Farms, clinics, pumping stations and small works with a standby generator need their supply moved to the generator when the mains fails, and back again afterwards, with nobody present. The product is a wall-mounted automatic transfer switch panel. It must start and stop the engine, keep its 12 V battery charged, show which source feeds the load, and offer off, automatic and test. The load must never meet both sources, even if both are called for at once or the control fails. The neutral is switched with the phases.

The panel runs a test each week and sees a few outages a year. An electrician must be able to reach the switching contacts from the front.

The maker is a switchgear firm with machining, sheet metal, plating, coating, wiring and high-voltage test shops. Its regular suppliers cover castings, forgings, extrusions, plastics, rubber, pressings, springs, windings, circuit boards and catalogue devices.

| Item | Target or limit |
|---|---|
| Supply and load | 400/230 V, 50 Hz, 125 A continuous, mainly resistive |
| Short circuit | 10 kA prospective, behind the site's 125 A gG fuses |
| Impulse voltage | 6 kV, IEC 61439 |
| Protection | IP65 shut; finger-safe (IPXXB) with the door open |
| Ambient | -10 to 35 °C |
| Size over everything | 450 wide, 680 high, 260 mm deep |
| Mass | 30 kg, for two people to hang |
| Wall fixings | M8, on 335 x 536 mm |
| Site cables | 35 to 50 mm² copper, from below; three M50 and two M20 glands; 100 mm free below the terminals |
| Door | Opens at least 110°; 5 mm double-bit key |
| Volume | 2,000 a year |
| Works cost | 850 euros at most |

The designer's answer:

## What the panel has to survive

Three cases govern: 125 A for days in a closed box at 35 °C, a short circuit while a switch is closed, and a command to close the second source while the first is on.

IP65 rules out vents. The front, sides, roof and floor offer 0.24 + 0.24 + 0.16 = 0.64 m². I allow 75 W of loss. At 5.5 W/m²K the air inside rises 75 / (0.64 x 5.5) = 21 K, to about 56 °C. That calls for silicone power leads and a magnet that hardly warms.

## Two switches that cannot both close

| Choice | Taken | Alternative, and why it loses |
|---|---|---|
| Switching | Two identical four-pole contactors | A motor-driven changeover switch needs power to leave a dead source, and a motor and gearing besides |
| Arrangement | Side by side | One above the other, with the rest of the layout kept, adds a 155 mm contactor: 604 + 155 = 759 mm, over the 680 limit |
| Magnet | Direct current from a small board | A plain AC magnet's pull falls to zero 100 times a second, so it needs shading rings |
| Load connection | Four bars joining both contactors | Cables would bring two conductors to the top of each load terminal, which takes one |
| Cabinet | Folded and welded steel | A one-piece drawn body 180 mm deep needs large draw tools for 2,000 a year |

The cost aim settles the identical contactors: each tool makes 4,000 pieces a year or more. Catalogue contactors would save the tooling but not the unit price, so this choice has to be confirmed by costing.

Each coil's supply passes through the other contactor's normally closed auxiliary contact. That alone doesn't answer a wrongly energised coil, so two cams stand between the contactors. A closing carrier moves 8 mm and presses a finger 15 mm from its cam's pivot. The cam turns 2 x atan(4/15) = 30°, and its nose crosses the other nose's path.

## Carrying 125 A and opening it

Poles are 28 mm apart and the contact palms 18 mm wide, which leaves 10 mm between neighbours. The load bars are 18 x 3.04 mm: 125 / 54.7 = 2.3 A/mm². The moving bridge is narrowest at its waist, 8 x 4.76 mm, with 3.3 A/mm².

Each pole breaks twice, with a 6 mm gap at each break and 2 mm of overtravel for wear. Four notched steel plates beside each break split and cool the arc. Thermoset polyester chambers separate the poles, and the gas leaves upward and downward.

In a fault the current tries to blow the tips apart. The bridge's waist therefore lies in an iron U, which pulls down a steel keeper on the bridge. At a 9 kA fuse cut-off I estimate 74 N of repulsion against 73 N from the iron and 21 N from the spring. This is still to be tested.

## A magnet that runs cool

When closed, four contact springs of 21 N and a return spring of 24 N push back with 108 N. The magnet is estimated to hold 650 N, since a fault also pulls the carrier toward open. The coil has 15.5 ohms. It takes 4.5 A for 0.1 s to close and then 0.45 A: 0.45² x 15.5 = 3.1 W. Left at the closing current it would burn 314 W.

## A dry box with a removable inside

The body is a shallow pressed back and two folded wall halves in 1.52 mm steel. A lip surrounds the 350 x 550 mm opening and forms a rain gutter with the flange. The door's 8 mm foam seal is squeezed to 5.5 mm, or 31%. Two locks share the pull, and a stay stops the door at 130°.

The controller, selector and lamps sit on the door. The other equipment sits on a 346 x 526 mm plate, wired on the bench and lifted onto four studs. The plate passes the opening with 2 mm each side. Cables rise through a gland plate in the floor. Earth, terminals, contactors and control devices follow upward. A clear guard covers the contactor terminals and bars.

The unfused taps for sensing and control are double-insulated and run mostly in ducts of their own, as far as their breakers.

## What the main families are made from

| Pieces | Material | Process | What it asks of the shape |
|---|---|---|---|
| Body, door | Steel DC01 | Back pressed; the rest laser cut and folded; powder coated | Seams that can be ground |
| Mounting plate | Galvanised steel DX51D | Turret punched, folded | Threads in drawn collars |
| Contactor cases, bar support | BMC | Compression moulded | 1° draft; case inserts moulded in |
| Carriers, interlock case, auxiliary switches | PA6-GF30 V0 | Injection moulded | 0.5 to 1° draft |
| Interlock cams, bobbins | PPS-GF40 | Injection moulded | Rounded roots |
| Magnet iron | Electrical steel M400-50A | Stamped and stacked; pole faces ground | One profile through the stack |
| Contacts, bridges | Copper ETP | Stamped, silver plated | Flat outlines |
| Contact tips | AgSnO2 | Sintered, brazed on | Plain blocks |
| Load bars | Copper ETP | Laser cut, folded, epoxy coated | Bare joints |
| Arc plates, cheeks | Steel DC01, vulcanised fibre | Stamped | Tabs and slots |
| Power terminals, hinge lugs | Aluminium 6061-T6, 6063-T6 | Extruded, sawn, drilled | Constant section |
| Lock housings, spindles | Zinc | Die cast | Draft, cored sockets |
| Guard | PC V0 | Cut, bent hot | Straight skirts |
| Seals | Foam | Die cut | Flat rings |

Breakers, charger, standby supply, display, lamps, selector, rails, ducts, lugs, glands' plugs and fasteners are bought. They are catalogue items that gain nothing from our own tools.

## From bench to wall

1. Weld and coat the body and door; fit the gland plate and hinge lugs.
2. Build the contactors and join them with the interlock between them; build the power terminals with a plug in each lower mouth.
3. Fit rails, devices and ducts to the plate and lay the taps; add the switches, load bars and other wiring.
4. Lower the plate 9 mm to pass the opening, lift it onto its studs and bolt it; fit earth bonds and guard.
5. Equip and hang the door, and connect its looms.
6. Test continuity, insulation, transfer and both interlocks.

## Check against the brief

The stiffer interlock called for below is not yet in the model that follows, and holds up its release.

| Target | Verdict |
|---|---|
| 125 A continuous at 35 °C | To be tested; about 21 K air rise estimated |
| 10 kA behind 125 A fuses | To be tested; no such rating without those fuses |
| 6 kV impulse | To be tested |
| Load never on both sources | Missed with a magnet wrongly energised: as little as 2 x 2 = 4 mm of air may be left in a pole, where 6 kV asks for 5.5; the interlock must be made stiffer, as set out below |
| IP65 | To be tested; the wall bolts take the place of the rear plugs and need sealing washers, which aren't in the model yet |
| IPXXB | Met: an empty power terminal's 14.4 x 15.5 mm mouth would admit a 12 mm test finger, so a nylon plug of 13 x 14.1 mm fills each of the twelve lower mouths and leaves 0.7 mm all round. It hooks behind the pressure plate under the terminal's screw, so that only the key frees it, and it stays in until its cable is fitted. Lamps with 230 V screws in open recesses 13.6 mm wide would admit the finger too; these have push-in terminals with 4.6 mm mouths |
| -10 °C start | To be tested |
| Size | Met: 400 x 604 x 230 mm, with screw heads, rear plugs and selector handle |
| Mass | To be weighed; 22 kg estimated from a similar panel, about 26 kg by adding up pieces and wire |
| Wall fixings | Met: 8.5 mm holes on 335 x 536 mm |
| Cables and glands | Met: 11.6 mm wide tunnels, 50.3 and 20.3 mm gland holes, 113 mm from terminals to locknuts |
| Door and key | Met: 130°; the socket suits the 5 mm key |
| Contacts reached from the front | Met: guard, auxiliary switch and arc cover, the last on two screws, come off forward |
| Engine start and stop, battery, source shown, off, automatic and test | Not shown yet: the start contact, 2.5 A charger, two lamps and three-position selector are wired, but the controller's software, with the weekly test, has still to be written and tried with an engine |
| 2,000 a year | To be proved in a pilot run |
| 850 euros | Not costed; served by identical contactors, shared tools, folded sheet and catalogue devices |

Contact wear over the weekly tests is also to be tested. The weakest spot is the interlock under a wrongly energised magnet. Play and bending may let that carrier move 3 to 4 mm, leaving 2 to 3 mm of the 6 mm gap at each break. The tips should stay apart, which is still to be tested, but this is no isolating gap. The cams, pivots and case, and the carrier and its guides, since it is caught at one end and tilts, must be made stiffer and closer fitting until every break keeps at least 3 mm. That leaves 2 x 3 = 6 mm in each pole against the 5.5 mm of air that IEC 61439 asks for 6 kV. This has to be worked out and tested at the magnet's full pull, and may make the cams and carriers dearer. One lock cam drawing the door in alone is estimated at 255 MPa against a yield of 355, a factor of 1.4. Both sources and the engine start must be locked off before the guard is removed.

design.py (build123d, millimetres) builds the pieces and their assembly, and ends with product, the parts list, where each made piece names the folder of its shop programs. Its other words: bodies: what moves as one, the first standing still; joins: how the copies of a body hold; joints: a tree, each at 0 in the pose drawn; after: joints that move first; holds_by: the pair that keeps a setting, or hand, or load; stops: copies that meet at the end of a range; loops: pins that close a linkage; followers: pushed along until they touch; springs: their two ends; order: each copy with the way it comes from, and how far; show: about six seconds of the product at work; stands: false if it is held, hung or bolted down; mounted: what a wall, door or bench holds; along: threaded on before the wire is fixed; yearly: how many are made in a year; spec: the ratings, loads, sizes and flows of such a product; drives: what moves each axis; tools: tool points with their payload; harnesses: wires and cables with their ends, holds and runs, cut to length. Part 1 of 6:

FILE: design.py
"""Wall-mounted automatic transfer switch panel: 125 A, 400 V, two interlocked four-pole contactors.

Pieces are drawn with the cabinet on its back: x to the right as seen from the door, y up, z out of the wall.
"""
import math

from build123d import *


# ---------------------------------------------------------------- cabinet
WIDTH, HEIGHT, DEPTH = 400, 600, 200
CORNER_R, EDGE_R = 5, 4
FLOOR_GAP = 3.7  # it stands on the heads of the gland plate's screws
PLUG_X, PLUG_Y = 167.5, 268
PLUG_D, PLUG_DOME_D, PLUG_H = 10.5, 7, 3.5
WALL_HOLE = 8.5
SHEET, BEND_R = 1.52, 1.5  # body and door, inside radius
FOLD = SHEET + BEND_R
RELIEF, SEAM = 0.8, 0.1  # past a bend; each side of a welded corner
BACK_DEPTH, BODY_DEPTH = 7, 180  # to the ground seam and to the front flange
FLANGE, LIP, GUTTER = 25, 13, 6.5  # rain gutter round the opening
SLIT, MITRE = 0.25, 0.004  # a slit frees the flange's bend at each corner, and is welded shut with the tight mitre
GLAND_Z, GLAND_W, GLAND_H, GLAND_T, GLAND_R, GLAND_LAP = 95, 316, 126, 1.9, 6, 18  # gland plate in the floor
GASKET_T, GASKET_SET, GASKET_STOP_D = 4, 2.5, 8  # its gasket of soft closed-cell EPDM foam, free and squeezed down to a spacer on each screw
POWER_GLANDS, CONTROL_GLANDS = [(-106, 0), (32, 0), (106, 0)], [(-37, -20), (-37, 20)]  # M50 and M20
POWER_GLAND_HOLE, CONTROL_GLAND_HOLE = 50.3, 20.3  # gland hole M50 and M20, EN 62444
PLUG_RIM, PLUG_SEAL_T, PLUG_SEAL_SET = 3, 1.2, 1  # their blanking plugs; the seal under each, free and squeezed
GLAND_SCREWS = [(x, y) for x in (-149, -50, 50, 149) for y in (-54, 54)] + [(-149, 0), (149, 0)]
WALL_EARTHS, DOOR_EARTH = [(-170, 50), (-140, 150)], (-155, -125)  # M6 studs: (y, z) on the left wall, (x, y) on the door
GLAND_EARTH = (124, 54)  # the gland plate's stud, whose head the gasket covers

# ---------------------------------------------------------------- door
DOOR_W, DOOR_H, DOOR_RIM = 398, 598, 13.5
DOOR_IN = DEPTH - SHEET
SEAL_W, SEAL_T = 12, 8  # soft closed-cell EPDM foam, ASTM D1056 2A1, squeezed to 5.5 by under 50 kPa
HINGE_X, HINGE_Z, HINGE_YS, DOOR_SWING = -192, 191.5, (-230, 230), 130
HINGE_SWING = DOOR_SWING + 4  # the stay stops the door before the hinges do
LUG_L, LUG_TOE, LUG_HEEL, KNUCKLE_R, HINGE_PIN_D, HINGE_PIN_L = 26, 9.5, 10, 4, 4, 32
EAR_HOLE, KNUCKLE_HOLE, LUG_THREAD = 4.3, HINGE_PIN_D, (4, 8)  # the grooved pin is driven tight into the lug; the shut door's rim bars a drift
LUG_SCREWS = [(3.5, -7), (3.5, 7)]  # from the hinge's axis
EAR_T, EAR_R, EAR_GAP, EAR_W, EAR_END = 2.28, 1.2, 26.8, 11.5, 5  # hinge bracket
STRIP_X, STRIP_L, STRIP_RISE, STRIP_PITCH = 120, 420, 12, 25  # perforated strips
STRIP_T, STRIP_FOOT, STRIP_WEB, STRIP_EDGE, STRIP_HOLE = 1.21, 25, 10, 8, 4.5  # from their row of holes
LOCK_SPOTS = [(150, -180), (150, 180)]
LOCK_D, LOCK_FLATS, LOCK_SHAFT, LOCK_SQUARE, LOCK_FLOOR, LOCK_GROOVE = 22, 20, 12, 8, -7, -11
LOCK_FLANGE_D, LOCK_SEAT, LOCK_TOP, LOCK_THREAD = 28, 1, 5, (1.5, 16)  # pitch and length
SPINDLE_D, SPINDLE_HEAD_D, SPINDLE_HEAD_T, SPINDLE_TOP, SPINDLE_CHAMFER = LOCK_SHAFT - 0.1, 16.5, 4, 4, 0.5
KEY_PIN_D, KEY_RING_D, KEY_SLOT_W = 4.9, 10, 3.2  # socket for the double-bit key 5, DIN 43668: pin, room for its tube and for its bits
GROOVE_D, GROOVE_W = 9.6, 2  # squeezes the O-ring by 20%
SPINDLE_THREAD, SPINDLE_DRILL, SPINDLE_CORE = (5, 10), (4.2, 12.5), (4, 18)  # across and deep
CAM_T, CAM_W, CAM_REACH = 4.76, 15, 34  # the seal bends it beside its square with 130 MPa, or 255 while it draws the door in alone
BEVEL_L, BEVEL_H, BEVEL_ANGLE = 14, 2.6, 20  # the cam's lead-in
CAM_Z = BODY_DEPTH - SHEET - DEPTH  # the cam bears behind the body's flange
LOCK_WELL_D, LOCK_LEAD_IN, LOCK_END = 18.4, 1.5, CAM_Z + 0.2
SPINDLE_END = CAM_Z - CAM_T + 0.2
DEVICE_Y, LAMP_X, DEVICE_HOLE = 232, 55, 22.5  # 22 mm hole, IEC 60947-5-1, with room for the powder
FRONT_RING, DEVICE_SEAT = (22, 28, 1.2), 1  # seals each lock, lamp and the selector on the door; its squeezed height
LAMP_MOUTH, SELECTOR_ENTRY = (4.6, -38.5), (10, 15, -43)  # their push-in terminals, too narrow for a finger; the selector's wires enter from the rear, clear of the stay
LAMP_SPOTS, SELECTOR_SPOT = [(-LAMP_X, DEVICE_Y), (LAMP_X, DEVICE_Y)], (0, DEVICE_Y)
STAY_X, STAY_Z, STAY_SLOT_Z = -95, 185, 170  # door stay: its pivot under the gutter, its slot on the door
STAY_L, STAY_W, STAY_T = 250, 18, 1.9
STAY_BRACKET_W, STAY_NOSE, STAY_HEEL, STAY_FOOT = 60, 7, 30, 15  # before and behind the pivot; on the roof
STAY_LEG, STAY_RIM, STAY_STOP, STAY_RUN_OUT = 18, 13, 16, 6  # the rail: on the door, beside the slot, past each end of the travel
BUSH_D, BUSH_L, BUSH_HOLE, LARGE_WASHER_T = 8, 2.5, 8.4, 1.2

# ---------------------------------------------------------------- controller, z from the door's face
CONTROL_Y, BEZEL, CUTOUT = 130, 144, 138  # meter 144 in cutout 138, IEC 61554
CASE_WALL, CASE_FRONT, CASE_REAR, BEZEL_Z = 2.5, 11, -28.5, 1
BEZEL_R, SKIRT, SKIRT_R, CASE_RIB, CASE_BOSS_D, CASE_WELL_D = 5, CUTOUT - 0.6, 4, 1.5, 6, 6.4
CASE_VENTS, CASE_VENT, CASE_VENT_Y = (9, 8), (2, 16), 34  # count and pitch; wide and long
CASE_RIB_L, CASE_POST_D, HEADER_WINDOW, LEDGE_Y = 6, 7, 10.6, 48  # the cover steps down to the headers, so that their plugs stand free
GRIP_X, GRIP_W, GRIP_FOOT, GRIP_SCREW, GRIP_BOSS_H = 72, 28, 18, (59, 8), 8  # two clamps draw the closed case onto its gasket
GRIP_TIE_Z = -17  # each clamp's leg takes the tie of a lamp's wires
BOARD_W, BOARD_T, BOARD_R, BOARD_Z, BOARD_SCREW, BOARD_HOLE = 130, 1.6, 2, -6, 59, 3.2
DISPLAY_Y, VIEW_W, VIEW_H, WINDOW_W, WINDOW_H, WINDOW_T, WINDOW_SINK = 20, 79, 27, 87, 35, 2, 1
DISPLAY_POST_X, DISPLAY_POST_Y, DISPLAY_PINS_X, DISPLAY_LIFT, DISPLAY_HOLE = 46.5, 27.5, -20, 4, 2.7  # LCD module 2004
DISPLAY_GASKET_T = 2  # squeezed to 1.3
DISPLAY_POSTS = [(i * DISPLAY_POST_X, DISPLAY_Y + j * DISPLAY_POST_Y) for i in (-1, 1) for j in (-1, 1)]
KEY_Y, KEY_PITCH, KEY_W, KEY_H, KEY_R, KEY_PEG_D = -18, 26, 14, 10, 2, 2.5
KEY_WEB, KEY_WEB_T, KEY_PLAY = 3, 0.6, 0.3  # a key clicks at about 6 N
KEY_XS, KEY_PEG_XS = [(k - 1.5) * KEY_PITCH for k in range(4)], [(k - 2) * KEY_PITCH for k in range(5)]
KEYPAD_W, KEYPAD_H, KEYPAD_T = 112, 23, 1.5
HEADER_Y, HEADER_H, SOURCE_HEADER_X, SOURCE_PITCH, SIGNAL_PITCH = 56, 22.4, 26, 7.62, 5.08  # plug-in terminal blocks
SOCKET_T, SOCKET_H, SOCKET_BACK, HEADER_PLUG_T = 8.6, 12, 3.8, 15  # upright header, from its back to its pins, and screw plug
SOURCE_WAYS = ("feedback", "N", "L3", "L2", "L1", "coil")  # from the middle outward: generator left, mains right
SIGNAL_WAYS = ("battery sound", "off", "off return", "test", "test return", "start", "start return", "minus", "plus", "standby")  # from the left

# ---------------------------------------------------------------- mounting plate
PLATE_W, PLATE_H, PLATE_T, PLATE_R, PLATE_RIM, PLATE_LIFT = 346, 526, 2.28, 2, 11, 12
PLATE_Z = SHEET + PLATE_LIFT + PLATE_T
STUD_X, STUD_Y, PLATE_NOTCH, PLATE_NOTCH_R = 157, 235, 18, 4
PLATE_COLLARS = {4: 1.7, 5: 2.1}  # height of the collar drawn for each thread
PAIR_X, PAIR_Y, PAIR_PITCH = -33, 26, 142  # generator contactor left, mains right
CONTACTOR_XS = (PAIR_X - PAIR_PITCH / 2, PAIR_X + PAIR_PITCH / 2)
RAIL_H, RAIL_FOOT = 7.5, 5.5  # DIN rail 35 x 7.5, EN 60715; a DIN foot's reach behind its face
RAIL_THREAD, RAIL_SLOT_PITCH = 5, 25
POWER_RAIL, POWER_RAIL_L, RAIL_LIFT, BRACKET_PITCH = (7, -149), 330, 42, 150
BRACKET_W, BRACKET_FOOT, BRACKET_WEB, BRACKET_EDGE, BRACKET_SCREWS = 36, 36, 16, 10, [(-28, -11), (-28, 11)]
CONTROL_RAIL, CONTROL_RAIL_L, CONTROL_RAIL_PITCH = (-7, 228), 248, 100
FOOT_RECESS, HOOK_REACH, HOOK_SLOT, HOOK_LEG, HOOK_SLIT = 35.2, 1.2, 1.2, 1.3, 2  # DIN foot and its sprung catch
CLAW_REACH, CLAW_T, CLAW_PLAY = 1.5, 3, 0.2  # its fixed hook
TERMINAL_W, TERMINAL_H, TERMINAL_TOP, TERMINAL_BEVEL, SHELL_T = 18, 50, 68, 6, 1.3  # a power terminal's housing
SHELL_PEGS, SHELL_PEG_D, SHELL_HEAD_D, SHELL_BOSS_D, MOUTH_W, MOUTH_H, KEY_HOLE = [(8, 12.5), (18, 61.8)], 2.6, 4.2, 4.8, 14.4, 15.5, 6  # a core's insulation enters the mouth
BLOCK_W, BLOCK_L, BLOCK_FLOOR, BLOCK_ROOF = 15.2, 34, 4.5, 12  # its metal, for 6 N m on the screws
TUNNEL_Z, TUNNEL_W, TUNNEL_H, TUNNEL_FLAT, FERRULE_D = 24, 11.6, 13.5, 3.6, 7.5  # takes 35 to 50 mm2, stranded or flexible, with a ferrule to DIN 46228
SET_SCREW_Y, SET_SCREW_D, SET_SCREW_L = 8.5, 8, 20
SHOE_W, SHOE_T, SHOE_R, SHOE_HOLE, SHOE_PLAY = 11, 1.21, 2, 5.2, 0.3  # the pressure plate under each screw
SHOE_TOE, SHOE_BACK = 4.2, BLOCK_L / 2 - SET_SCREW_Y + 1  # from the screw's axis
MOUTH_PLUG = (3, 2.4, 0.7, 8, 1.5)  # in each mouth for a site cable: tongue and plate thick, play all round, grip outside, tongue's end from the terminal's middle
SMALL_SCREW_IN, MODULE_SCREW_Y, WIRE_ENTRY = 12, 33, 8
SMALL_W, SMALL_SIDE, SMALL_MOUTH_Z, SMALL_COUNT, END_PLATE_T = 5.2, (47.7, 31.5, 33.4, 42), 23, 5, 2.2  # 2.5 mm2: high, shoulder, nose, deep
FUSE_W, FUSE_SIDE = 6.2, (57.8, 36, 24, 68)  # the battery's fuse terminal
MODULE_W, MODULE_H, MODULE_SHOULDER, MODULE_NOSE, MODULE_MOUTH_Z, TOGGLE_Z, TOGGLE_SWING = 17.8, 85, 44, 45, 30, 69, 60
BREAKER_XS, STOP_W = (2, 2 + 4 * MODULE_W), 8
CHARGER_X, CHARGER_WAYS, CHARGER_VENTS = BREAKER_XS[0] - 3.5 * MODULE_W, (6, 8), (9, 5)  # counts and pitches
STANDBY_X, STANDBY_WAYS = CHARGER_X - 2 * (MODULE_W + STOP_W), (2, 7.5)  # the generator's 12 V supply; the stay's pivot passes over the end stops beside it
LOAD_X, RISER_X, BARS_X, BAR_PITCH = 128, 132, 134, 16  # middle of the load terminals, the upright duct and the load bars
DUCT_W, DUCT_H, DUCT_WALL, DUCT_PITCH, DUCT_SILL, DUCT_SCREW_END = 25, 40, 1.3, 10, 6, 25
CROSS_DUCT_X, UPPER_Y, CROSS_DUCT_L = -23, 158, 280
LOWER_Y, TAP_DUCT_L, TAP_LID_L = -106, 340, 113  # this duct and the upright one hold the unfused taps alone; short lids pass between the leads
RISER_Y, RISER_L = 88, 360  # upright duct, behind the load bars; a lid lifts off on each side of their support
EARTH_BAR, EARTH_L, EARTH_W, EARTH_T, EARTH_LIFT = (-20, -240), 170, 19.05, 9.53, 10
EARTH_FIX_X, EARTH_BOND_X, EARTH_BOLT_XS, BOND_THREAD, EARTH_THREAD = 75, 50, (-26, 0, 26), 6, 8
BAR_W, BAR_T, BAR_R, BAR_COAT = 18, 3.04, 3, 0.3  # 2.3 A/mm2; insulated with epoxy but for the joints
BAR_FIRST, BAR_STEP, BAR_SETBACK = 19.5, 11.5, 10
BAR_LUG_Y, BAR_LUG_STEP = -46, 22  # the load leads' lugs are staggered, which keeps 8 between the poles
SUPPORT_W, SUPPORT_T, SUPPORT_Y, SUPPORT_SCREWS = 63, 10, 52, [(-23.5, 12), (23.5, 12)]
SUPPORT_TEETH, SUPPORT_FOOT, SUPPORT_FOOT_Y = 12, (15, 19), 9
GUARD_Y, GUARD_W, GUARD_H, GUARD_T, GUARD_R = 16, 346, 268, 2, 3  # IPXXB, IEC 60529
GUARD_EDGE_Z, GUARD_DUCT_Z, GUARD_LEAD_Z = 6, 43, 80  # from the plate: the skirts' edge, and their cut-outs over the ducts and the leads
GUARD_VENTS, GUARD_VENT, GUARD_VENT_Z = (27, 12), (30, 6), 108  # count and pitch; long and wide

# ---------------------------------------------------------------- contactor, z from the plate
DRAFT, FINE_DRAFT, RIB_ROOT, NOTCH_R = 1, 0.5, 0.7, 0.8  # thermosets; thermoplastics and their fillets
CASE_W, CASE_H, CASE_R, CASE_T = 128, 100, 7, 3
FLOOR_Z, BASE_TOP, DECK_Z, DECK_TOP, COVER_TOP = 3.4, 48, 84, 90, 126
FOOT_XY, FOOT_T, COLUMN_X, COLUMN_Y, COLUMN_CORE, BASE_SCREW_Z = 57, 5, 57, 43, 33, 82
BASE_SCREWS, COVER_SCREWS = ([(s * COLUMN_X, s * hand * COLUMN_Y) for s in (-1, 1)] for hand in (1, -1))  # on the two diagonals, all driven from the front
FOOT_W, FOOT_L, FOOT_X, FOOT_Y, FOOT_HOLE = 17, 24, 55, 52, 5.6
BASE_COLUMN_D, HOUSING_COLUMN_D, COLUMN_WELL_D = 13.4, 10.8, 7
BASE_VENTS, BASE_VENT_W, BASE_VENT_H = (6, 9), 4, 33  # air rises through the base, past the magnet
GUARD_BOSS_Y, GUARD_BOSS_D, GUARD_BOSS_H = 14, 9, 6
SPIGOT_D, SPIGOT_H, SPIGOT_PLAY = 7.6, 2.5, 0.2  # round each case screw: locates the pieces and lengthens the creepage
RIB_T, RIB_H, ROOT_R, NEST_H, NEST_RIM = 2.5, 7, 1.5, 9, 3.5
GUSSET_X, GUSSET_Y, GUSSET_L, GUSSET_H = 49.5, 48, 26, 14
GUIDE_X, GUIDE_Y, GUIDE_W, GUIDE_T, GUIDE_H, BED_L = 57.5, 7.7, 7, 3, 22, 44
CHAMBER_L, TOWER_ROOM, FLUTE_W = 91, 26, 18
HOLDER_T, HOLDER_L, HOLDER_Y = 3.6, 26, 35
BAFFLE_W, BAFFLE_H, BAFFLE_L = 2, 2, 90  # each partition of the cover stands in a groove of the deck
VENT_W, VENT_H, VENT_PITCH = 3.2, 22, 10
POLE_PITCH = 28
POLE_XS = [(k - 1.5) * POLE_PITCH for k in range(4)]
PARTITION_XS = (-POLE_PITCH, 0, POLE_PITCH)
CONTACT_GAP, OVERTRAVEL = 6, 2
STROKE = CONTACT_GAP + OVERTRAVEL
CORE_L, CORE_STACK, CORE_Z, CORE_WINDOW, ARMATURE_WINDOW = 72, 24, 6, 16, 26  # tongue and legs of EI core 72
TONGUE, YOKE = CORE_L / 3, CORE_L / 6
AIR_GAP = 0.2  # at the tongue, against remanence
# The pad holds the core against the bobbin with 0.4 of preload; the bobbin's flange takes most of it, though it is drawn in the pad
CORE_PAD_T, CORE_PAD_HOLE = 3, 12
POLE_FACE = CORE_Z + YOKE + CORE_WINDOW
ARMATURE_Z = POLE_FACE + STROKE
ARMATURE_TOP = ARMATURE_Z + ARMATURE_WINDOW + YOKE
ARMATURE_PIN_X, ARMATURE_PIN_D, ARMATURE_PIN_L = 18, 4, 30
BOBBIN_Z, BOBBIN_W, BOBBIN_TUBE, BOBBIN_T = CORE_Z + YOKE, 47, 27.6, 2.5
SPRING_SEAT_R, BOBBIN_LEAD_IN, TAG_DROP, TAG_CORNER = 22, 1.3, 9, 1
TAG_STAKE, TAG_STAKE_L, WING_ARM_W = 0.8, 1.5, 18
WING_RIB_X, WING_RIB_T, WING_RIB_L, WING_RIB_H, WING_YS = 21.5, 2.2, 90, 10.5, (-83, 49)
WING_W, COIL_TAG_X, COIL_TAG_Y, COIL_SCREW_Y, TAG_W, TAG_T = 74, 29, -28, -77, 10.8, 1.52  # the screws lie beyond the phase barriers
COIL_TURNS, COIL_WIRE, COIL_OHMS, COIL_AMPS = 880, 0.4, 15.5, 0.45  # direct current from the coil board: 4.5 A for 0.1 s, and then this to hold
COIL_BOARD_L, COIL_BOARD_W, COIL_BOARD_Y = 96, 20, 6.5  # from the terminals' legs
COIL_LEAD_XS, COIL_PADS = (8, 14), [(8, 14.8), (34, 10.3)]  # where the coil's two leads leave it, and where they are soldered
TAG_SHOULDER, TAG_TAIL_W, TAG_TAIL_HOLE = 6, 2.4, 3  # the board lies against the legs' shoulders and is soldered to their tails
RETURN_SPRING = (1.8, 39.5, 2, 36)  # wire, outside, active coils, free length: 16 N open, 24 N closed
CONTACT_SPRING = (0.9, 9, 5, 18.5)  # 16 N at touch, 21 N closed
TIP_W, TIP_L, TIP_T, TIP_Y = 12, 10, 2, 17
CONTACT_NOSE, CONTACT_NECK, CONTACT_FLARE, CONTACT_SCREW_Y, PALM_Y = 10, 23, 28, 40.5, 61
CONTACT_BOSS_D, CONTACT_BOSS_H, TAG_THREAD, TAG_COLLAR, TAG_COLLAR_HOLE = 12, 8.5, 3, 1.3, 4.8
BRIDGE_Z = DECK_TOP + 2 * TIP_T + CONTACT_GAP
BAR_Z = DECK_TOP - 2 * BAR_T  # the load bars' feet lie under the palms
BRIDGE_L, BRIDGE_W, BRIDGE_T, BRIDGE_WAIST = 46, 13, 4.76, 8
# A fault's current draws the keeper on each bridge toward the iron U round its waist: 44 N at 5 kA and 73 N at 9 kA, the cut-off of a 125 A fuse.
# With the spring's 21 N that holds the tips shut against their repulsion of 23 and 74 N.
# Each U pulls the carrier toward open as hard: with the springs, 258 N in a fault of two poles and 331 N at most in three. The magnet keeps over 500 N.
IRON_W, IRON_FLOOR, IRON_LEG = 18, 3, 4.5
KEEPER_W, KEEPER_T, KEEPER_PEG_D, KEEPER_PEG_H = 16, 2.28, 6.5, 0.9
TOWER_W, TOWER_L, TOWER_T, SPRING_L = 22, 12, 3, 12
SPRING_Z = BRIDGE_Z + BRIDGE_T + KEEPER_T
TOWER_TOP = SPRING_Z + SPRING_L + TOWER_T
CARRIER_L, STEM_W, STEM_L, PLAY = 117, 5, 8, 0.25
SADDLE_W, SADDLE_H, SADDLE_GAP = 54, 11, CORE_STACK + 0.4
CHUTE_Y, CHUTE_L, ARC_W, ARC_T, ARC_TAB, CHEEK_T = 26, 20, 21, 1.21, 10, 1
ARC_PLAY, ARC_HEAD = 1.5, 0.3  # beside the bridge; the tabs' staked ends
ARC_NOTCH_YS = (4, -1.8, -8)  # an arc plate's notch: its point, its shoulders and the legs' ends
ARC_ZS = [2.5 + 3.2 * k for k in range(4)]  # above the deck
BARRIER_T, BARRIER_L, BARRIER_H, BARRIER_Y = 4, 26, 26, 59  # between the terminals, higher than the vents

# ---------------------------------------------------------------- auxiliary switch, z from the arc cover: closed contact left, open contact right
AUX_X, AUX_W, AUX_L, AUX_H, AUX_WALL = POLE_XS[2], 35, 56, 42.5, 2
AUX_DECK, AUX_DECK_T, AUX_SHOULDER, AUX_NOSE, AUX_GROOVE = 21.5, 3, 30.5, 31, 6.6
AUX_POLE_X, AUX_TIP_Y, AUX_SCREW_Y, AUX_POST_Y, AUX_POST_D, AUX_WIRE_Y = 10, 7.5, 20.5, 10, 9, 41
AUX_POSTS, AUX_POLES = [(0, -AUX_POST_Y), (0, AUX_POST_Y)], [(-AUX_POLE_X, 0), (AUX_POLE_X, 0)]
AUX_COLLAR_H, AUX_RIB_T, AUX_RIB_Y, AUX_RIB_L, AUX_HOLE, AUX_DRIVER_HOLE, AUX_MOUTH_W, AUX_MOUTH_H = 3, 1.4, 22.5, 9.6, 3.2, 5.4, 6.4, 4.6  # the mouths take forks M3
AUX_WIPE, AUX_TIP_D, AUX_TIP_T = 1.2, 4, 0.8
AUX_GAP = STROKE - AUX_WIPE  # the open contact makes only after the main tips have touched and their springs have yielded
PLUNGER_Z, CATCH_X, CATCH_T, CATCH_PLAY = 8.5, 0.9, 3, 0.3  # the plunger's tongue lies in a notch of the carrier's stem
STEM_TOP = PLUNGER_Z + 2 * CATCH_T
PAD_W, PAD_L, PAD_Y, PAD_NOSE = 9.4, 10.6, 21, 5  # a terminal's screw pad, and the end of its tongue
BLADE_W, BLADE_L, BLADE_T, BLADE_EARS, BLADE_EAR_L, BLADE_EAR_PITCH = 5, 20, 0.76, 6.6, 1.5, 8  # its contact bridges
BLADE_ZS = (AUX_DECK - TAG_T - 2 * AUX_TIP_T, AUX_DECK + 2 * AUX_TIP_T + AUX_GAP)
PLUNGER_W, PLUNGER_T, PLUNGER_WALL, PLUNGER_TOP, PLUNGER_SLOT = 30, 6, 1.7, 40, 9
BLADE_SPRING, BLADE_SPRING_L = (0.3, 4, 5, 11.5), 7.5  # 0.9 to 1.7 N
PLUNGER_SPRING, PLUNGER_SPRING_L = (0.5, 5.5, 12, 24), 12  # takes up the catch's play: 5.1 N at rest, 1.7 N let out

# ---------------------------------------------------------------- interlock, z from the plate
LATCH_T, LATCH_ROOM, LATCH_W, LATCH_WALL, LATCH_Z = 7.5, 4.8, 59, 2.5, 70  # a half case
PEG_Y, PEG_W, PEG_H, PEG_L, LATCH_SCREW_Y, LATCH_SCREW_Z, LATCH_SEAT = 20, 6, 4, 3, 18, 60, 2.5
PIVOT_Y, PIVOT_D, PIVOT_L, FINGER_D, FINGER_REACH, CAM_SWING = 15, 3, 14, 8, 17, 32
PIVOT_Z, LATCH_TOP = ARMATURE_TOP - (FINGER_D + STROKE) / 2, LATCH_Z + LATCH_W / 2
WEB_X, WEB_T, NOSE_R, NOSE_FROM, NOSE_TO = 2, 2.6, 22, 49, 85  # a cam's nose, in degrees from the line of the pivots
HUB_D, ARM_W, ARM_RIB, FINGER_CORE, OVERRUN = 10, 8, 1.7, 2.5, 0.5  # the finger has room past the stroke, so that the magnet seals
FINGER_ROOT_R, FINGER_BOSS_D = 2, 6  # the other cam's nose passes the boss behind the finger
TAIL_Y, TAIL_Z, CAM_SPRING_L, POCKET_W, POCKET_T = PIVOT_Y + 8, PIVOT_Z - 2, 14, 6, 2
CAM_SPRING = (0.4, 5, 8, 18)  # 1.3 N at rest, 2.7 N swung

# ---------------------------------------------------------------- standard parts
PAN_HEADS = {2.5: (5, 2.1), 3: (5.6, 2.4), 4: (8, 3.1), 5: (9.5, 3.7), 2.9: (5.5, 2.4)}  # across, high
PILOTS = {2.9: 2.3}  # for thread-forming screws, in thermoplastics only
INSERTS = {3: (4.5, 8, 6.5), 4: (5.5, 9, 7.8)}  # moulded into the thermosets: across, long, thread
LOCK_WASHERS = {3: (3.1, 5.6, 1), 4: (4.1, 7, 1.2), 5: (5.1, 9.2, 1.2)}  # DIN 7980 M3 and M4; DIN 127 M5
CLEARANCES = {4: 4.5, 5: 5.5, 8: 9}  # ISO 273, medium
HEXAGONS = {2.5: (5, 1.7, 2), 4: (7, 2.8, 3.2), 5: (8, 3.5, 4.7), 6: (10, 4, 5.2), 8: (13, 5.3, 6.8)}  # flats, head, nut
BOLT_FLANGE_D, BOLT_FLANGE_T, FLANGED_HEAD_H = 14.2, 1.1, 6.6  # flange bolt M6, DIN 6921
STUD_FLANGES = {4: 5.5, 5: 6.5, 6: 7.5, 8: 9}  # ISO 13918 PT
WASHER_T, WIRE_WASHER_T, SPRING_WASHER_T = 1.6, 0.5, LOCK_WASHERS[5][2]  # ISO 7091 M6; ISO 7089 M3
PLAIN_WASHERS = {4: (4.3, 9, 0.8), 5: (5.3, 10, 1)}  # ISO 7089
CONE_SIZES, CONE_T = {4: (4.3, 9), 5: (5.3, 11), 6: (6.4, 14), 8: (8.4, 18)}, {4: 1, 5: 1.2, 6: 1.5, 8: 2}  # conical washers, DIN 6796
LOCKING_NUT_H = {4: 5, 5: 6.2}  # ISO 10511, ISO 7040
CLINCH_HOLE, PALM_HOLE, CLINCH_SHANK, BLIND_NUT_H = 6.4, 8.7, 0.9, 9  # self-clinching nuts M5 and M6
CLINCH_NUTS = {5: (CLINCH_HOLE, 8.7, 2), 6: (PALM_HOLE, 11, 4)}  # shank, body, high
LUG_HOLE, LUG_T, TAP_T = 6.4, 2.4, 0.8  # lug M6
LUGS = {35: (9.5, 16, LUG_T, 34, 10.6, 8.2, 15, 0), 16: (7.4, 12, 2, 24, 7.5, 5.5, 11, 0), 6: (9.5, 10, 1.7, 22, 5.5, 3.8, 8, 45),
        2.5: (9.5, 12, TAP_T, 20, 4.2, 2.6, 6, 45)}  # by mm2: heel, palm, thick, reach, tube, bore, barrel, angle

# ---------------------------------------------------------------- what holds the wiring: the control (AC) and signal (DC) harnesses keep to ways of their own
AC_LOOM_D, DC_LOOM_D = 13, 10  # their looms to the door, in spiral wrap, as the clips squeeze them
P_CLIPS = {AC_LOOM_D: (12, 1.4, 5.3, 20.5), DC_LOOM_D: (10, 1.2, 4.4, 18)}  # wide, thick, hole, and from the loom to the legs' end
CLIP_REACH, CLIP_GAP = {AC_LOOM_D: 14.5, DC_LOOM_D: 13}, 0.2  # from the loom to the screw; between the legs
HEAD_YS, LOOM_Z = (180, 160), 176  # AC and DC hang from standoffs on the left wall, apart and clear of the gutter
STANDOFFS = {5: (75, 12), 4: (50, 10)}  # long, and each thread
AC_DOOR_CLIP, DC_DOOR_YS = (10, 0), (-2 * STRIP_PITCH, 7 * STRIP_PITCH)  # on a stud under the controller, and on the right-hand strip
TIE_SLOT, TIE_SLOT_PITCH, TIE_HOLE, TIE_HOLE_PITCH = (5, 3), 8, 5.5, 12  # a tie passes two slots in a controller clamp, or two holes in the plate
LOOM_X, LOOM_TIE_Y, LOOM_RISE_Y, LOOM_WRAP_Z = -137, 197, 217, 66  # AC, and DC to its left, are tied to the plate, rise from it, and are wrapped from there on
SPINE_X, SPINE_TIE_YS, COIL_TIE_X, COIL_WIRE_Y = -8, (119, -50), 48, -72  # AC to the contactors; ties above and below them, and on each side for a coil's wires
EYE_Y, EYE_L, EYE_H, EYE_T, EYE_SLOT_H, EYE_SILL = 20, 9, 5, 2.5, 2, 1  # tie eyes on the interlock
DUCT_GAPS = [(PAIR_X, -1, 2), (SPINE_X, -1, 1), (LOOM_X, 1, 3)]  # in the cross duct, for DC, AC and the looms: x, side, fingers broken out

# ---------------------------------------------------------------- the wires' ways
WIRE_D, WIRE_BEND, FORK_T = 2.9, 10, 0.8  # control wire; the room that a dressed bend takes; tongue of a fork M3
LEAD_STRAIGHTS, BOND_STRAIGHTS, WINDING_LIFT = (14, 20), (40, 24), 2.9  # to a power lead's bends from lug and terminal; to each bond's; a winding's ends over the coil board
TAP_LANE, TAP_Z, TAP_DROP_Y, OVER_RAIL_Y = 5.5, PLATE_Z + 12, -82, 278  # each source's taps keep to one wall of their ducts
PLATE_DIP = 9  # the plate enters so much low, and the wires over its rail pass under the gutter
AC_LANE, DC_LANE = (UPPER_Y - 2, PLATE_Z + 12), (UPPER_Y - 5, PLATE_Z + 32)  # y and z in the cross duct: AC on its floor, DC under its lid
AC_BREAKOUTS, DC_BREAKOUTS = (72, 32, -8, -38, -88), (-78, -98)  # x, in the cross duct
SPINE_BREAKOUT, SPINE_TURN, AUX_RISE_Y = 48, 66, 29  # from the interlock's middle: the control wires part, turn toward the plate, and rise to the auxiliary switches
PLUG_BREAKOUT, SIGNAL_BREAKOUT, LAMP_BREAKOUT_Y, SMALL_BREAKOUT_Y = (0, 54, 158), (30, 209, 135), 202, 54  # on the door; above the auxiliary terminals' rail
LAMP_ENTRY, LAMP_TURN = 9, 23  # from a lamp's axis: its wires enter from the sides
AC_LOOP_L, DC_LOOP_L, DC_DOOR_L = 405, 660, 120  # free lengths: the hanging loops; from the strip to the controller
STRAP_L, STRAP_SAG = 200, (-160, -225, 155)  # the door's earth strap, and the foot of its loop

CUT, KEEP = Mode.SUBTRACT, Mode.INTERSECT
UP = (Align.CENTER, Align.CENTER, Align.MIN)
SIDES = (-1, 1)


# ================================================================ sketches and features
def level(z):
    return Plane.XY.offset(z)


def corners(x, y):
    return [(i * x, j * y) for i in SIDES for j in SIDES]


def row(count, pitch, middle=0):
    return [middle + (k - (count - 1) / 2) * pitch for k in range(count)]


def polar(radius, angle):
    return Vector(radius, 0).rotate(Axis.Z, angle)


def lean(height, draft=DRAFT):
    """What a drafted size loses, both sides together."""
    return 2 * height * math.tan(math.radians(draft))


def rects(plane, w, h, spots=((0, 0),), r=0):
    with BuildSketch(plane) as sketch:
        with Locations(*spots):
            RectangleRounded(w, h, r) if r else Rectangle(w, h)
    return sketch.sketch


def discs(plane, d, spots=((0, 0),)):
    with BuildSketch(plane) as sketch:
        with Locations(*spots):
            Circle(d / 2)
    return sketch.sketch


def hexagon(plane, flats):
    with BuildSketch(plane) as sketch:
        RegularPolygon(flats / 2, 6, major_radius=False)
    return sketch.sketch


def outline(plane, points, r=0):
    points = [Vector(p) for p in points]
    if sum(a.cross(b).Z for a, b in zip(points, points[1:] + points[:1])) < 0:
        points.reverse()
    with BuildSketch(plane) as sketch:
        Polygon(*points, align=None)
        if r:
            fillet(sketch.vertices(), r)
    return sketch.sketch


def mirrored(points):
    return [(-x, y) for x, y in reversed(points) if x]


def both_sides(half):
    """A right-hand run of points and its mirror image."""
    return half + mirrored(half)


def folded(plane, line, t, r):
    """Section of a sheet along its middle line, with square bends of inside radius r."""
    line = [Vector(p) for p in line]
    normals = [(b - a).normalized().rotate(Axis.Z, 90) for a, b in zip(line, line[1:])]
    shifts = [normals[0], *(a + b for a, b in zip(normals, normals[1:])), normals[-1]]
    right, left = ([p + s * (side * t / 2) for p, s in zip(line, shifts)] for side in SIDES)
    with BuildSketch(plane) as sketch:
        Polygon(*right, *reversed(left), align=None)
        for k in range(1, len(line) - 1):
            inner, outer = (left[k], right[k]) if normals[k - 1].cross(normals[k]).Z > 0 else (right[k], left[k])
            fillet(sketch.vertices().sort_by_distance(inner)[0], r)
            fillet(sketch.vertices().sort_by_distance(outer)[0], r + t)
    return sketch.sketch


def drafted(sketch, amount, draft, both=False, mode=Mode.ADD):
    """An extrusion that narrows away from its sketch, with true planes and cones for flanks."""
    solids = []
    for face in sketch.faces():
        plane = Plane(face)
        flat, rise = plane.to_local_coords(face), (0, 0, abs(amount))
        solid = plane.location * (Solid.extrude_taper(flat, rise, draft) if draft else Solid.extrude(flat, rise))
        solids += [solid, solid.mirror(plane)] if both else [solid if amount > 0 else solid.mirror(plane)]
    add(solids, mode=mode)


def pilots(plane, d, depth, spots, draft=FINE_DRAFT):
    """Cored holes with a lead-in, for thread-forming screws and pins: d holds halfway down."""
    drafted(discs(plane, d + lean(abs(depth) / 2, draft), spots), depth, draft, mode=CUT)
    drafted(discs(plane, 1.3 * d, spots), math.copysign(0.3 * d, depth), 30, mode=CUT)


def collars(plane, d, sheet, high, spots=((0, 0),)):
    """Threads in collars that are drawn from the sheet under the plane."""
    extrude(discs(plane, d + sheet, spots), high)
    extrude(discs(plane.offset(-sheet), d, spots), sheet + high, mode=CUT)


def edges_at(part, height, axis=Axis.Z, near=0.01):
    return part.edges().filter_by_position(axis, height - near, height + near)


def roots(part, height, axis=Axis.Z, near=0.01):
    """The sharp inside corners at a height, where ribs, bosses and steps stand on a wall."""
    def hollow(edge):
        normals = [face.normal_at(edge @ 0.5) for face, rim in faces if edge in rim]
        a, b = normals[0], normals[-1]
        return a.dot(b) < 0.6 and part.solid().is_inside(edge @ 0.5 + (a - b) * 0.03)

    faces = [(face, face.edges()) for face in part.faces()]
    return edges_at(part, height, axis, near).filter_by(hollow)


# ================================================================ cabinet
def make_back():
    with BuildPart() as back:
        extrude(rects(Plane.XY, WIDTH, HEIGHT, r=CORNER_R), BACK_DEPTH)
        fillet(back.edges().group_by(Axis.Z)[0], EDGE_R)
        offset(amount=-SHEET, openings=back.faces().sort_by(Axis.Z)[-1])
        with Locations(*corners(PLUG_X, PLUG_Y)):
            Hole(WALL_HOLE / 2)
    return back.part


def gutter(length, reach, seam, slit):
    """Flange, lip and out-turned edge of the wall at y = reach. The mitres meet on the inside and leave a groove for the weld."""
    under, lip, top = BODY_DEPTH - SHEET, reach - FLANGE, BODY_DEPTH + LIP
    straight, corner = length / 2 - CORNER_R, length / 2 - seam
    with BuildPart() as mitres:
        extrude(outline(Plane.XY, both_sides([(corner, reach), (corner - 2 * FLANGE, reach - 2 * FLANGE)])), DEPTH)
    with BuildLine(Plane.YZ.offset(-length / 2)) as inside:
        FilletPolyline((reach - CORNER_R, under), (lip, under), (lip, top), (lip + GUTTER, top), radius=FOLD)
    skin = Shell([(Face.extrude(edge, (length, 0, 0)) & mitres.part).face() for edge in inside.edges()])
    with BuildPart() as fold:
        with BuildSketch(level(under)):  # the flange reaches into the round corners
            RectangleRounded(length - 2 * SHEET, 2 * (reach - SHEET), CORNER_R - SHEET)
            with Locations((0, reach)):
                Rectangle(length, 2 * CORNER_R, mode=KEEP)
                Rectangle(2 * straight, 2 * FOLD, mode=CUT)
        extrude(amount=SHEET)
        add(mitres.part, mode=KEEP)
        add(Solid.thicken(skin, -SHEET * skin.faces().sort_by(Axis.Z)[-1].normal_at().Z))
        with BuildSketch(Plane.YZ):  # its bend
            with Locations((reach - FOLD, BODY_DEPTH - FOLD)):
                Circle(FOLD)
                Circle(BEND_R, mode=CUT)
                Rectangle(FOLD, FOLD, align=Align.MIN, mode=KEEP)
        extrude(amount=straight - slit, both=True)
    return fold.part


def wall_half(side, seam=-SEAM, slit=0):
    """Roof (1) or floor (-1) with half of each side wall: as welded, or as folded, with an open seam and slits at the corners."""
    with BuildPart() as wall:
        with BuildSketch(level(BACK_DEPTH)):
            RectangleRounded(WIDTH, HEIGHT, CORNER_R)
            RectangleRounded(WIDTH - 2 * SHEET, HEIGHT - 2 * SHEET, CORNER_R - SHEET, mode=CUT)
        extrude(amount=BODY_DEPTH - SHEET - seam - BACK_DEPTH)
        with BuildSketch(level(BODY_DEPTH - FOLD)):  # only the round corners run on to the flange
            Rectangle(WIDTH - 2 * CORNER_R, HEIGHT)
            Rectangle(WIDTH, HEIGHT - 2 * CORNER_R)
        extrude(amount=FOLD, mode=CUT)
        for length, reach, turn in ((WIDTH, HEIGHT / 2, 0), (HEIGHT, WIDTH / 2, 90)):
            fold = gutter(length, reach, seam, slit)
            with PolarLocations(0, 2, start_angle=turn):
                add(fold)
        extrude(discs(level(BODY_DEPTH), CLEARANCES[4], [(HINGE_X + x, at + y) for at in HINGE_YS for x, y in LUG_SCREWS]), -SHEET, mode=CUT)
        extrude(rects(UNDERSIDE, GLAND_W - 2 * GLAND_LAP, GLAND_H - 2 * GLAND_LAP, r=GLAND_R), SHEET, mode=CUT)
        extrude(discs(UNDERSIDE, CLEARANCES[5], GLAND_SCREWS), SHEET, mode=CUT)
        split(bisect_by=Plane(origin=(0, 0, 0), z_dir=(0, side, 0)))
    return wall.part


def make_upper_wall():
    return wall_half(1)


def make_lower_wall():
    return wall_half(-1)


def make_rear_plug():
    shank = WALL_HOLE / 2
    with BuildPart() as plug:
        extrude(discs(Plane.XY, PLUG_D), 1.2)
        fillet(plug.edges().group_by(Axis.Z)[-1], 0.8)
        extrude(discs(Plane.XY, PLUG_DOME_D), PLUG_H)
        fillet(plug.edges().group_by(Axis.Z)[-1], 2.2)
        revolve(outline(Plane.XZ, [(0, 0), (shank, 0), (shank, -SHEET), (shank + 0.4, -SHEET), (shank - 0.6, -7), (0, -7)]), Axis.Z)  # barb
        extrude(discs(Plane.XY, 5.5), -7, mode=CUT)
    return plug.part


def make_gland_plate():
    with BuildPart() as plate:
        extrude(rects(Plane.XY, GLAND_W, GLAND_H, r=GLAND_R), GLAND_T)
        for d, spots in ((POWER_GLAND_HOLE, POWER_GLANDS), (CONTROL_GLAND_HOLE, CONTROL_GLANDS), (CLINCH_HOLE, GLAND_SCREWS), (BOND_THREAD, [GLAND_EARTH])):
            with Locations(*spots):
                Hole(d / 2)
    return plate.part


def make_gland_gasket():
    with BuildPart() as gasket:
        with BuildSketch():
            RectangleRounded(GLAND_W, GLAND_H, GLAND_R)
            RectangleRounded(GLAND_W - 2 * GLAND_LAP, GLAND_H - 2 * GLAND_LAP, GLAND_R, mode=CUT)
        extrude(amount=GASKET_T)
        with Locations(*GLAND_SCREWS):
            Hole(GASKET_STOP_D / 2)
    return gasket.part


def make_blanking_plug(d):
    with BuildPart() as plug:
        extrude(discs(Plane.XY, d + 2 * PLUG_RIM), -4)
        chamfer(plug.edges().group_by(Axis.Z)[0], 1)
        extrude(discs(Plane.XY, d), 11)
        extrude(discs(Plane.XY, d - 6), 11, mode=CUT)
        extrude(rects(level(-4), d * 0.6, 2), 1.5, mode=CUT)
    return plug.part

# ================================================================ door
def make_door():
    """The outer face lies on z = 0."""
    m = SHEET / 2
    with BuildPart() as door:
        for plane, across, along, corner in ((Plane.XZ, DOOR_W / 2 - m, DOOR_H / 2, 0), (Plane.YZ, DOOR_H / 2 - m, DOOR_W / 2, SHEET + 2 * SEAM)):
            extrude(folded(plane, [(-across, -DOOR_RIM), (-across, -m), (across, -m), (across, -DOOR_RIM)], SHEET, BEND_R), along - FOLD, both=True)
            rims = [(s * across, -(DOOR_RIM + FOLD + RELIEF) / 2) for s in SIDES]
            extrude(rects(plane, SHEET, DOOR_RIM - FOLD - RELIEF, rims), along - corner, both=True)  # the rims close the corners
        extrude(rects(Plane.XY, 2 * FOLD, LUG_L + 2, [(-DOOR_W / 2, y) for y in HINGE_YS]), -DOOR_RIM, mode=CUT)
        with BuildSketch():
            with Locations(*LOCK_SPOTS):
                Circle(LOCK_D / 2 + 0.25)
            with Locations(*[(x, y + s * (LOCK_FLATS / 2 + 2.25)) for x, y in LOCK_SPOTS for s in SIDES]):
                Rectangle(LOCK_D, 4, mode=CUT)
            with Locations(*LAMP_SPOTS, SELECTOR_SPOT):
                Circle(DEVICE_HOLE / 2)
            with Locations(SELECTOR_SPOT):
                Rectangle(3.5, 13, align=(Align.CENTER, Align.MIN))
            with Locations((0, CONTROL_Y)):
                RectangleRounded(CUTOUT, CUTOUT, 1)
        extrude(amount=-SHEET, mode=CUT)
    return door.part


def make_door_seal():
    w, h = WIDTH - 2 * FLANGE + GUTTER, HEIGHT - 2 * FLANGE + GUTTER
    with BuildPart() as seal:
        with BuildSketch():
            RectangleRounded(w + SEAL_W, h + SEAL_W, 8)
            RectangleRounded(w - SEAL_W, h - SEAL_W, 4, mode=CUT)
        extrude(amount=SEAL_T)
    return seal.part


def make_door_strip():
    m = STRIP_T / 2
    with BuildPart() as strip:
        line = [(-STRIP_FOOT, -m), (-STRIP_WEB, -m), (-STRIP_WEB, m - STRIP_RISE), (STRIP_EDGE, m - STRIP_RISE)]
        extrude(folded(Plane.XZ, line, STRIP_T, BEND_R), STRIP_L / 2, both=True)
        with GridLocations(1, STRIP_PITCH, 1, STRIP_L // STRIP_PITCH + 1):
            Hole(STRIP_HOLE / 2)
    return strip.part


def make_hinge_bracket():
    """About the hinge's axis."""
    top, ear, outer = DOOR_IN - HINGE_Z, (EAR_GAP + EAR_T) / 2, FOLD - DOOR_W / 2 - HINGE_X
    with BuildPart() as bracket:
        line = [(-ear, -EAR_END), (-ear, top - EAR_T / 2), (ear, top - EAR_T / 2), (ear, -EAR_END)]
        extrude(folded(Plane.YZ.offset(outer), line, EAR_T, EAR_R), EAR_W)
        fillet(bracket.edges().filter_by(Axis.Y).group_by(Axis.Z)[0], 2)
        extrude(discs(Plane.XZ, EAR_HOLE), HINGE_PIN_L, both=True, mode=CUT)
    return bracket.part


def make_hinge_lug():
    """About the hinge's axis: a leaning arm, round which the door's edge swings."""
    foot, stop = BODY_DEPTH - HINGE_Z, polar(DOOR_W / 2 - FOLD + HINGE_X, HINGE_SWING + 180)
    flank, toe = polar(KNUCKLE_R, HINGE_SWING + 90), stop + polar(LUG_TOE, HINGE_SWING + 90)
    heel = polar(LUG_HEEL, HINGE_SWING + 180) - flank
    with BuildPart() as lug:
        extrude(outline(Plane.XZ, [flank, stop + flank, toe, (toe.X, foot), (heel.X, foot), heel, -flank]), LUG_L / 2, both=True)
        extrude(discs(Plane.XZ, 2 * KNUCKLE_R), LUG_L / 2, both=True)
        extrude(discs(Plane.XZ, KNUCKLE_HOLE), LUG_L, both=True, mode=CUT)
        extrude(discs(level(foot), LUG_THREAD[0], LUG_SCREWS), LUG_THREAD[1], mode=CUT)
    return lug.part


def stay_slide(swing):
    """x of the stay's sliding bush on the door, when that is open so far."""
    pivot = Vector(STAY_X - HINGE_X, STAY_Z - HINGE_Z).rotate(Axis.Z, -swing)
    return HINGE_X + pivot.X + math.sqrt(STAY_L ** 2 - (STAY_SLOT_Z - HINGE_Z - pivot.Y) ** 2)


def make_stay_bracket():
    """About the stay's pivot, z upward. Welded under the gutter's lip and to the roof, it closes a box with them."""
    m, roof = STAY_T / 2, STAY_T + FLANGE - SHEET
    with BuildPart() as bracket:
        line = [(STAY_NOSE, m), (-STAY_HEEL, m), (-STAY_HEEL, roof - m), (-STAY_HEEL - STAY_FOOT, roof - m)]
        extrude(folded(Plane.YZ, line, STAY_T, BEND_R), STAY_BRACKET_W / 2, both=True)
        fillet(bracket.edges().filter_by(Axis.Z).group_by(Axis.Y)[-1], 5)
    return bracket.part


def make_stay_arm():
    with BuildPart() as arm:
        with BuildSketch():
            SlotCenterPoint((STAY_L / 2, 0), (STAY_L, 0), STAY_W)
        extrude(amount=STAY_T)
        Hole(BUSH_HOLE / 2)
        with Locations((STAY_L, 0)):
            Hole(CLINCH_HOLE / 2)
    return arm.part


def make_stay_rail():
    """About its slot, z upward. The slot's closed end stops the door; the bush leaves by the open one when the door is taken off."""
    m, back = STAY_T / 2, STAY_SLOT_Z - DOOR_IN
    start, end = stay_slide(DOOR_SWING) + (BUSH_HOLE - BUSH_D) / 2, round(stay_slide(0)) + STAY_RUN_OUT
    with BuildPart() as rail:
        extrude(folded(Plane.YZ.offset(end), [(back + m, -STAY_LEG), (back + m, -m), (STAY_RIM, -m)], STAY_T, BEND_R), round(start) - STAY_STOP - end)
        with BuildSketch():
            SlotCenterPoint((end, 0), (start, 0), BUSH_HOLE)
        extrude(amount=-STAY_T, mode=CUT)
        fillet([edge for edge in rail.edges().filter_by(Axis.Z) if edge.center().Y > -BUSH_HOLE and abs(edge.center().X - start) > BUSH_HOLE], 2)
    return rail.part


def make_lock_housing():
    """z = 0 on the door's face."""
    rear, seat = CAM_Z - CAM_T + 0.3, level(LOCK_SEAT)
    with BuildPart() as housing:
        extrude(discs(seat, LOCK_D), rear - LOCK_SEAT)
        waist = [(LOCK_D / 2, -LOCK_THREAD[1]), (LOCK_FLATS / 2 - 0.1, -LOCK_THREAD[1] - 1), (LOCK_FLATS / 2 - 0.1, rear), (LOCK_D / 2, rear)]
        revolve(outline(Plane.XZ, waist), Axis.Z, mode=CUT)  # the nut passes over it to the thread
        extrude(rects(seat, LOCK_D + 2, LOCK_FLATS), rear - LOCK_SEAT, mode=KEEP)
        drafted(discs(seat, LOCK_FLANGE_D), LOCK_TOP - LOCK_SEAT, 1.5)
        fillet(edges_at(housing, LOCK_TOP), 2.5)
        fillet(edges_at(housing, LOCK_SEAT).sort_by(SortBy.LENGTH)[:-1], 0.4)
        drafted(discs(level(LOCK_TOP), LOCK_WELL_D), LOCK_FLOOR - LOCK_TOP, 2, mode=CUT)
        fillet(edges_at(housing, LOCK_TOP).sort_by(SortBy.LENGTH)[0], 0.8)
        fillet(edges_at(housing, LOCK_FLOOR), 0.4)
        Hole(LOCK_SHAFT / 2)
        drafted(discs(level(LOCK_FLOOR), LOCK_SHAFT + 1), -LOCK_LEAD_IN, 20, mode=CUT)  # leads the O-ring in
        with BuildSketch(level(LOCK_END)):  # what is left of the rim stops the cam after a quarter turn
            Circle(CAM_W / 2 + 0.3)
            Rectangle(LOCK_D, CAM_W, align=(Align.MIN, Align.CENTER))
            Rectangle(CAM_W, LOCK_D, align=(Align.CENTER, Align.MIN))
            Rectangle(LOCK_D, LOCK_D, align=Align.MIN)
        extrude(amount=-2 * CAM_T, mode=CUT)
        fillet([edge for edge in edges_at(housing, LOCK_END) if edge.geom_type == GeomType.LINE or CAM_W < 2 * edge.radius < CAM_W + 1], 0.3)
    return housing.part


def spindle_casting(stock=0):
    """The key's tube goes over the pin, and its bits into the two slots."""
    top, deep = level(SPINDLE_TOP), SPINDLE_TOP - LOCK_FLOOR - SPINDLE_HEAD_T
    with BuildPart() as spindle:
        drafted(discs(level(LOCK_FLOOR), SPINDLE_HEAD_D), SPINDLE_TOP - LOCK_FLOOR, 1.5)
        drafted(discs(top, KEY_RING_D + lean(deep, 1.5)), -deep, 1.5, mode=CUT)
        drafted(rects(top, KEY_SLOT_W + lean(deep, 1.5), LOCK_D), -deep, 1.5, mode=CUT)
        drafted(discs(top.offset(-deep), KEY_PIN_D), deep, 1.5)
        fillet(roots(spindle, SPINDLE_TOP - deep), 0.3)
        drafted(discs(level(LOCK_FLOOR), SPINDLE_D + 2 * stock), CAM_Z - LOCK_FLOOR, DRAFT if stock else 0)
        drafted(rects(level(CAM_Z), LOCK_SQUARE - 0.1, LOCK_SQUARE - 0.1, r=1), SPINDLE_END - CAM_Z, FINE_DRAFT)
        drafted(discs(level(SPINDLE_END), SPINDLE_CORE[0]), SPINDLE_CORE[1], 1.5, mode=CUT)
    return spindle.part


def make_lock_spindle():
    drill, depth = SPINDLE_DRILL
    with BuildPart() as spindle:
        add(spindle_casting())
        chamfer(edges_at(spindle, CAM_Z).sort_by(SortBy.LENGTH)[-1], SPINDLE_CHAMFER)
        revolve(rects(Plane.XZ, 2, GROOVE_W, [(GROOVE_D / 2 + 1, LOCK_GROOVE)]), Axis.Z, mode=CUT)
        floor = SPINDLE_END + depth
        revolve(outline(Plane.XZ, [(0, SPINDLE_END), (drill / 2, SPINDLE_END), (drill / 2, floor), (0, floor + 0.3 * drill)]), Axis.Z, mode=CUT)
        extrude(discs(level(SPINDLE_END), SPINDLE_THREAD[0]), SPINDLE_THREAD[1], mode=CUT)
    return spindle.part


def make_lock_cam():
    with BuildPart() as cam:
        with BuildSketch() as blank:
            Rectangle(CAM_REACH, CAM_W, align=(Align.MIN, Align.CENTER))
            fillet(blank.vertices().group_by(Axis.X)[-1], 3)
            Circle(CAM_W / 2)
            RectangleRounded(LOCK_SQUARE, LOCK_SQUARE, 1, mode=CUT)
        extrude(amount=CAM_T)
        lead_in = [(-CAM_W / 2, CAM_T), (-CAM_W / 2, CAM_T - BEVEL_H), (BEVEL_H / math.tan(math.radians(BEVEL_ANGLE)) - CAM_W / 2, CAM_T)]
        extrude(outline(Plane.YZ.offset(CAM_REACH), lead_in), -BEVEL_L, mode=CUT)  # draws the door onto its seal
    return cam.part


def make_lamp():
    with BuildPart() as lamp:
        extrude(discs(Plane.XY, 29), 3)
        extrude(discs(Plane.XY, 22), -42)
        extrude(discs(level(3), 18), -6, mode=CUT)
        for s in SIDES:  # mouths of its terminals
            extrude(discs(Plane.YZ.offset(s * LAMP_ENTRY), LAMP_MOUTH[0], [(0, LAMP_MOUTH[1])]), s * 3, mode=CUT)
    return lamp.part


def make_lamp_lens():
    with BuildPart() as lens:
        extrude(discs(level(3), 27), 9)
        fillet(lens.edges().group_by(Axis.Z)[-1], 3.6)
        extrude(discs(level(3), 18), -5)
    return lens.part


def make_ring_nut():
    with BuildPart() as nut:
        extrude(discs(Plane.XY, 29), -5)
        Hole(11)
        with PolarLocations(15, 12):
            Hole(1.5)
    return nut.part


def make_selector():
    with BuildPart() as head:
        extrude(discs(Plane.XY, 30), 9)
        chamfer(head.edges().group_by(Axis.Z)[-1], 1.5)
        extrude(discs(Plane.XY, 22), -16)
        extrude(rects(level(-DEVICE_SEAT), 3, 2.4, [(0, 11.5)]), -1.2)  # key in the door's notch
        extrude(discs(level(2), 23.3), 7, mode=CUT)
        extrude(discs(level(-2), 16), -14, mode=CUT)
    return head.part


def make_selector_handle():
    with BuildPart() as handle:
        extrude(discs(level(2), 23), 7.5)
        drafted(rects(level(9.3), 8, 27, [(0, 0.5)], r=3.5), 15.7, 3)
        fillet(handle.edges().group_by(Axis.Z)[-1], 0.8)
        extrude(rects(level(24.5), 1.6, 9, [(0, 8)]), 1, mode=CUT)
    return handle.part


def make_selector_contacts():
    """From the left: closed at off, open at off, closed at test."""
    blocks = row(3, SELECTOR_ENTRY[0])
    with BuildPart() as block:
        extrude(rects(level(-12), 30, 34), -8)
        extrude(discs(level(-12), 22), -4, mode=CUT)
        extrude(rects(level(-20), 9.8, 40, [(x, 0) for x in blocks]), -25)
        extrude(discs(level(SELECTOR_ENTRY[2]), 6.6, [(x, s * SELECTOR_ENTRY[1]) for x in blocks for s in SIDES]), -2, mode=CUT)
    return block.part
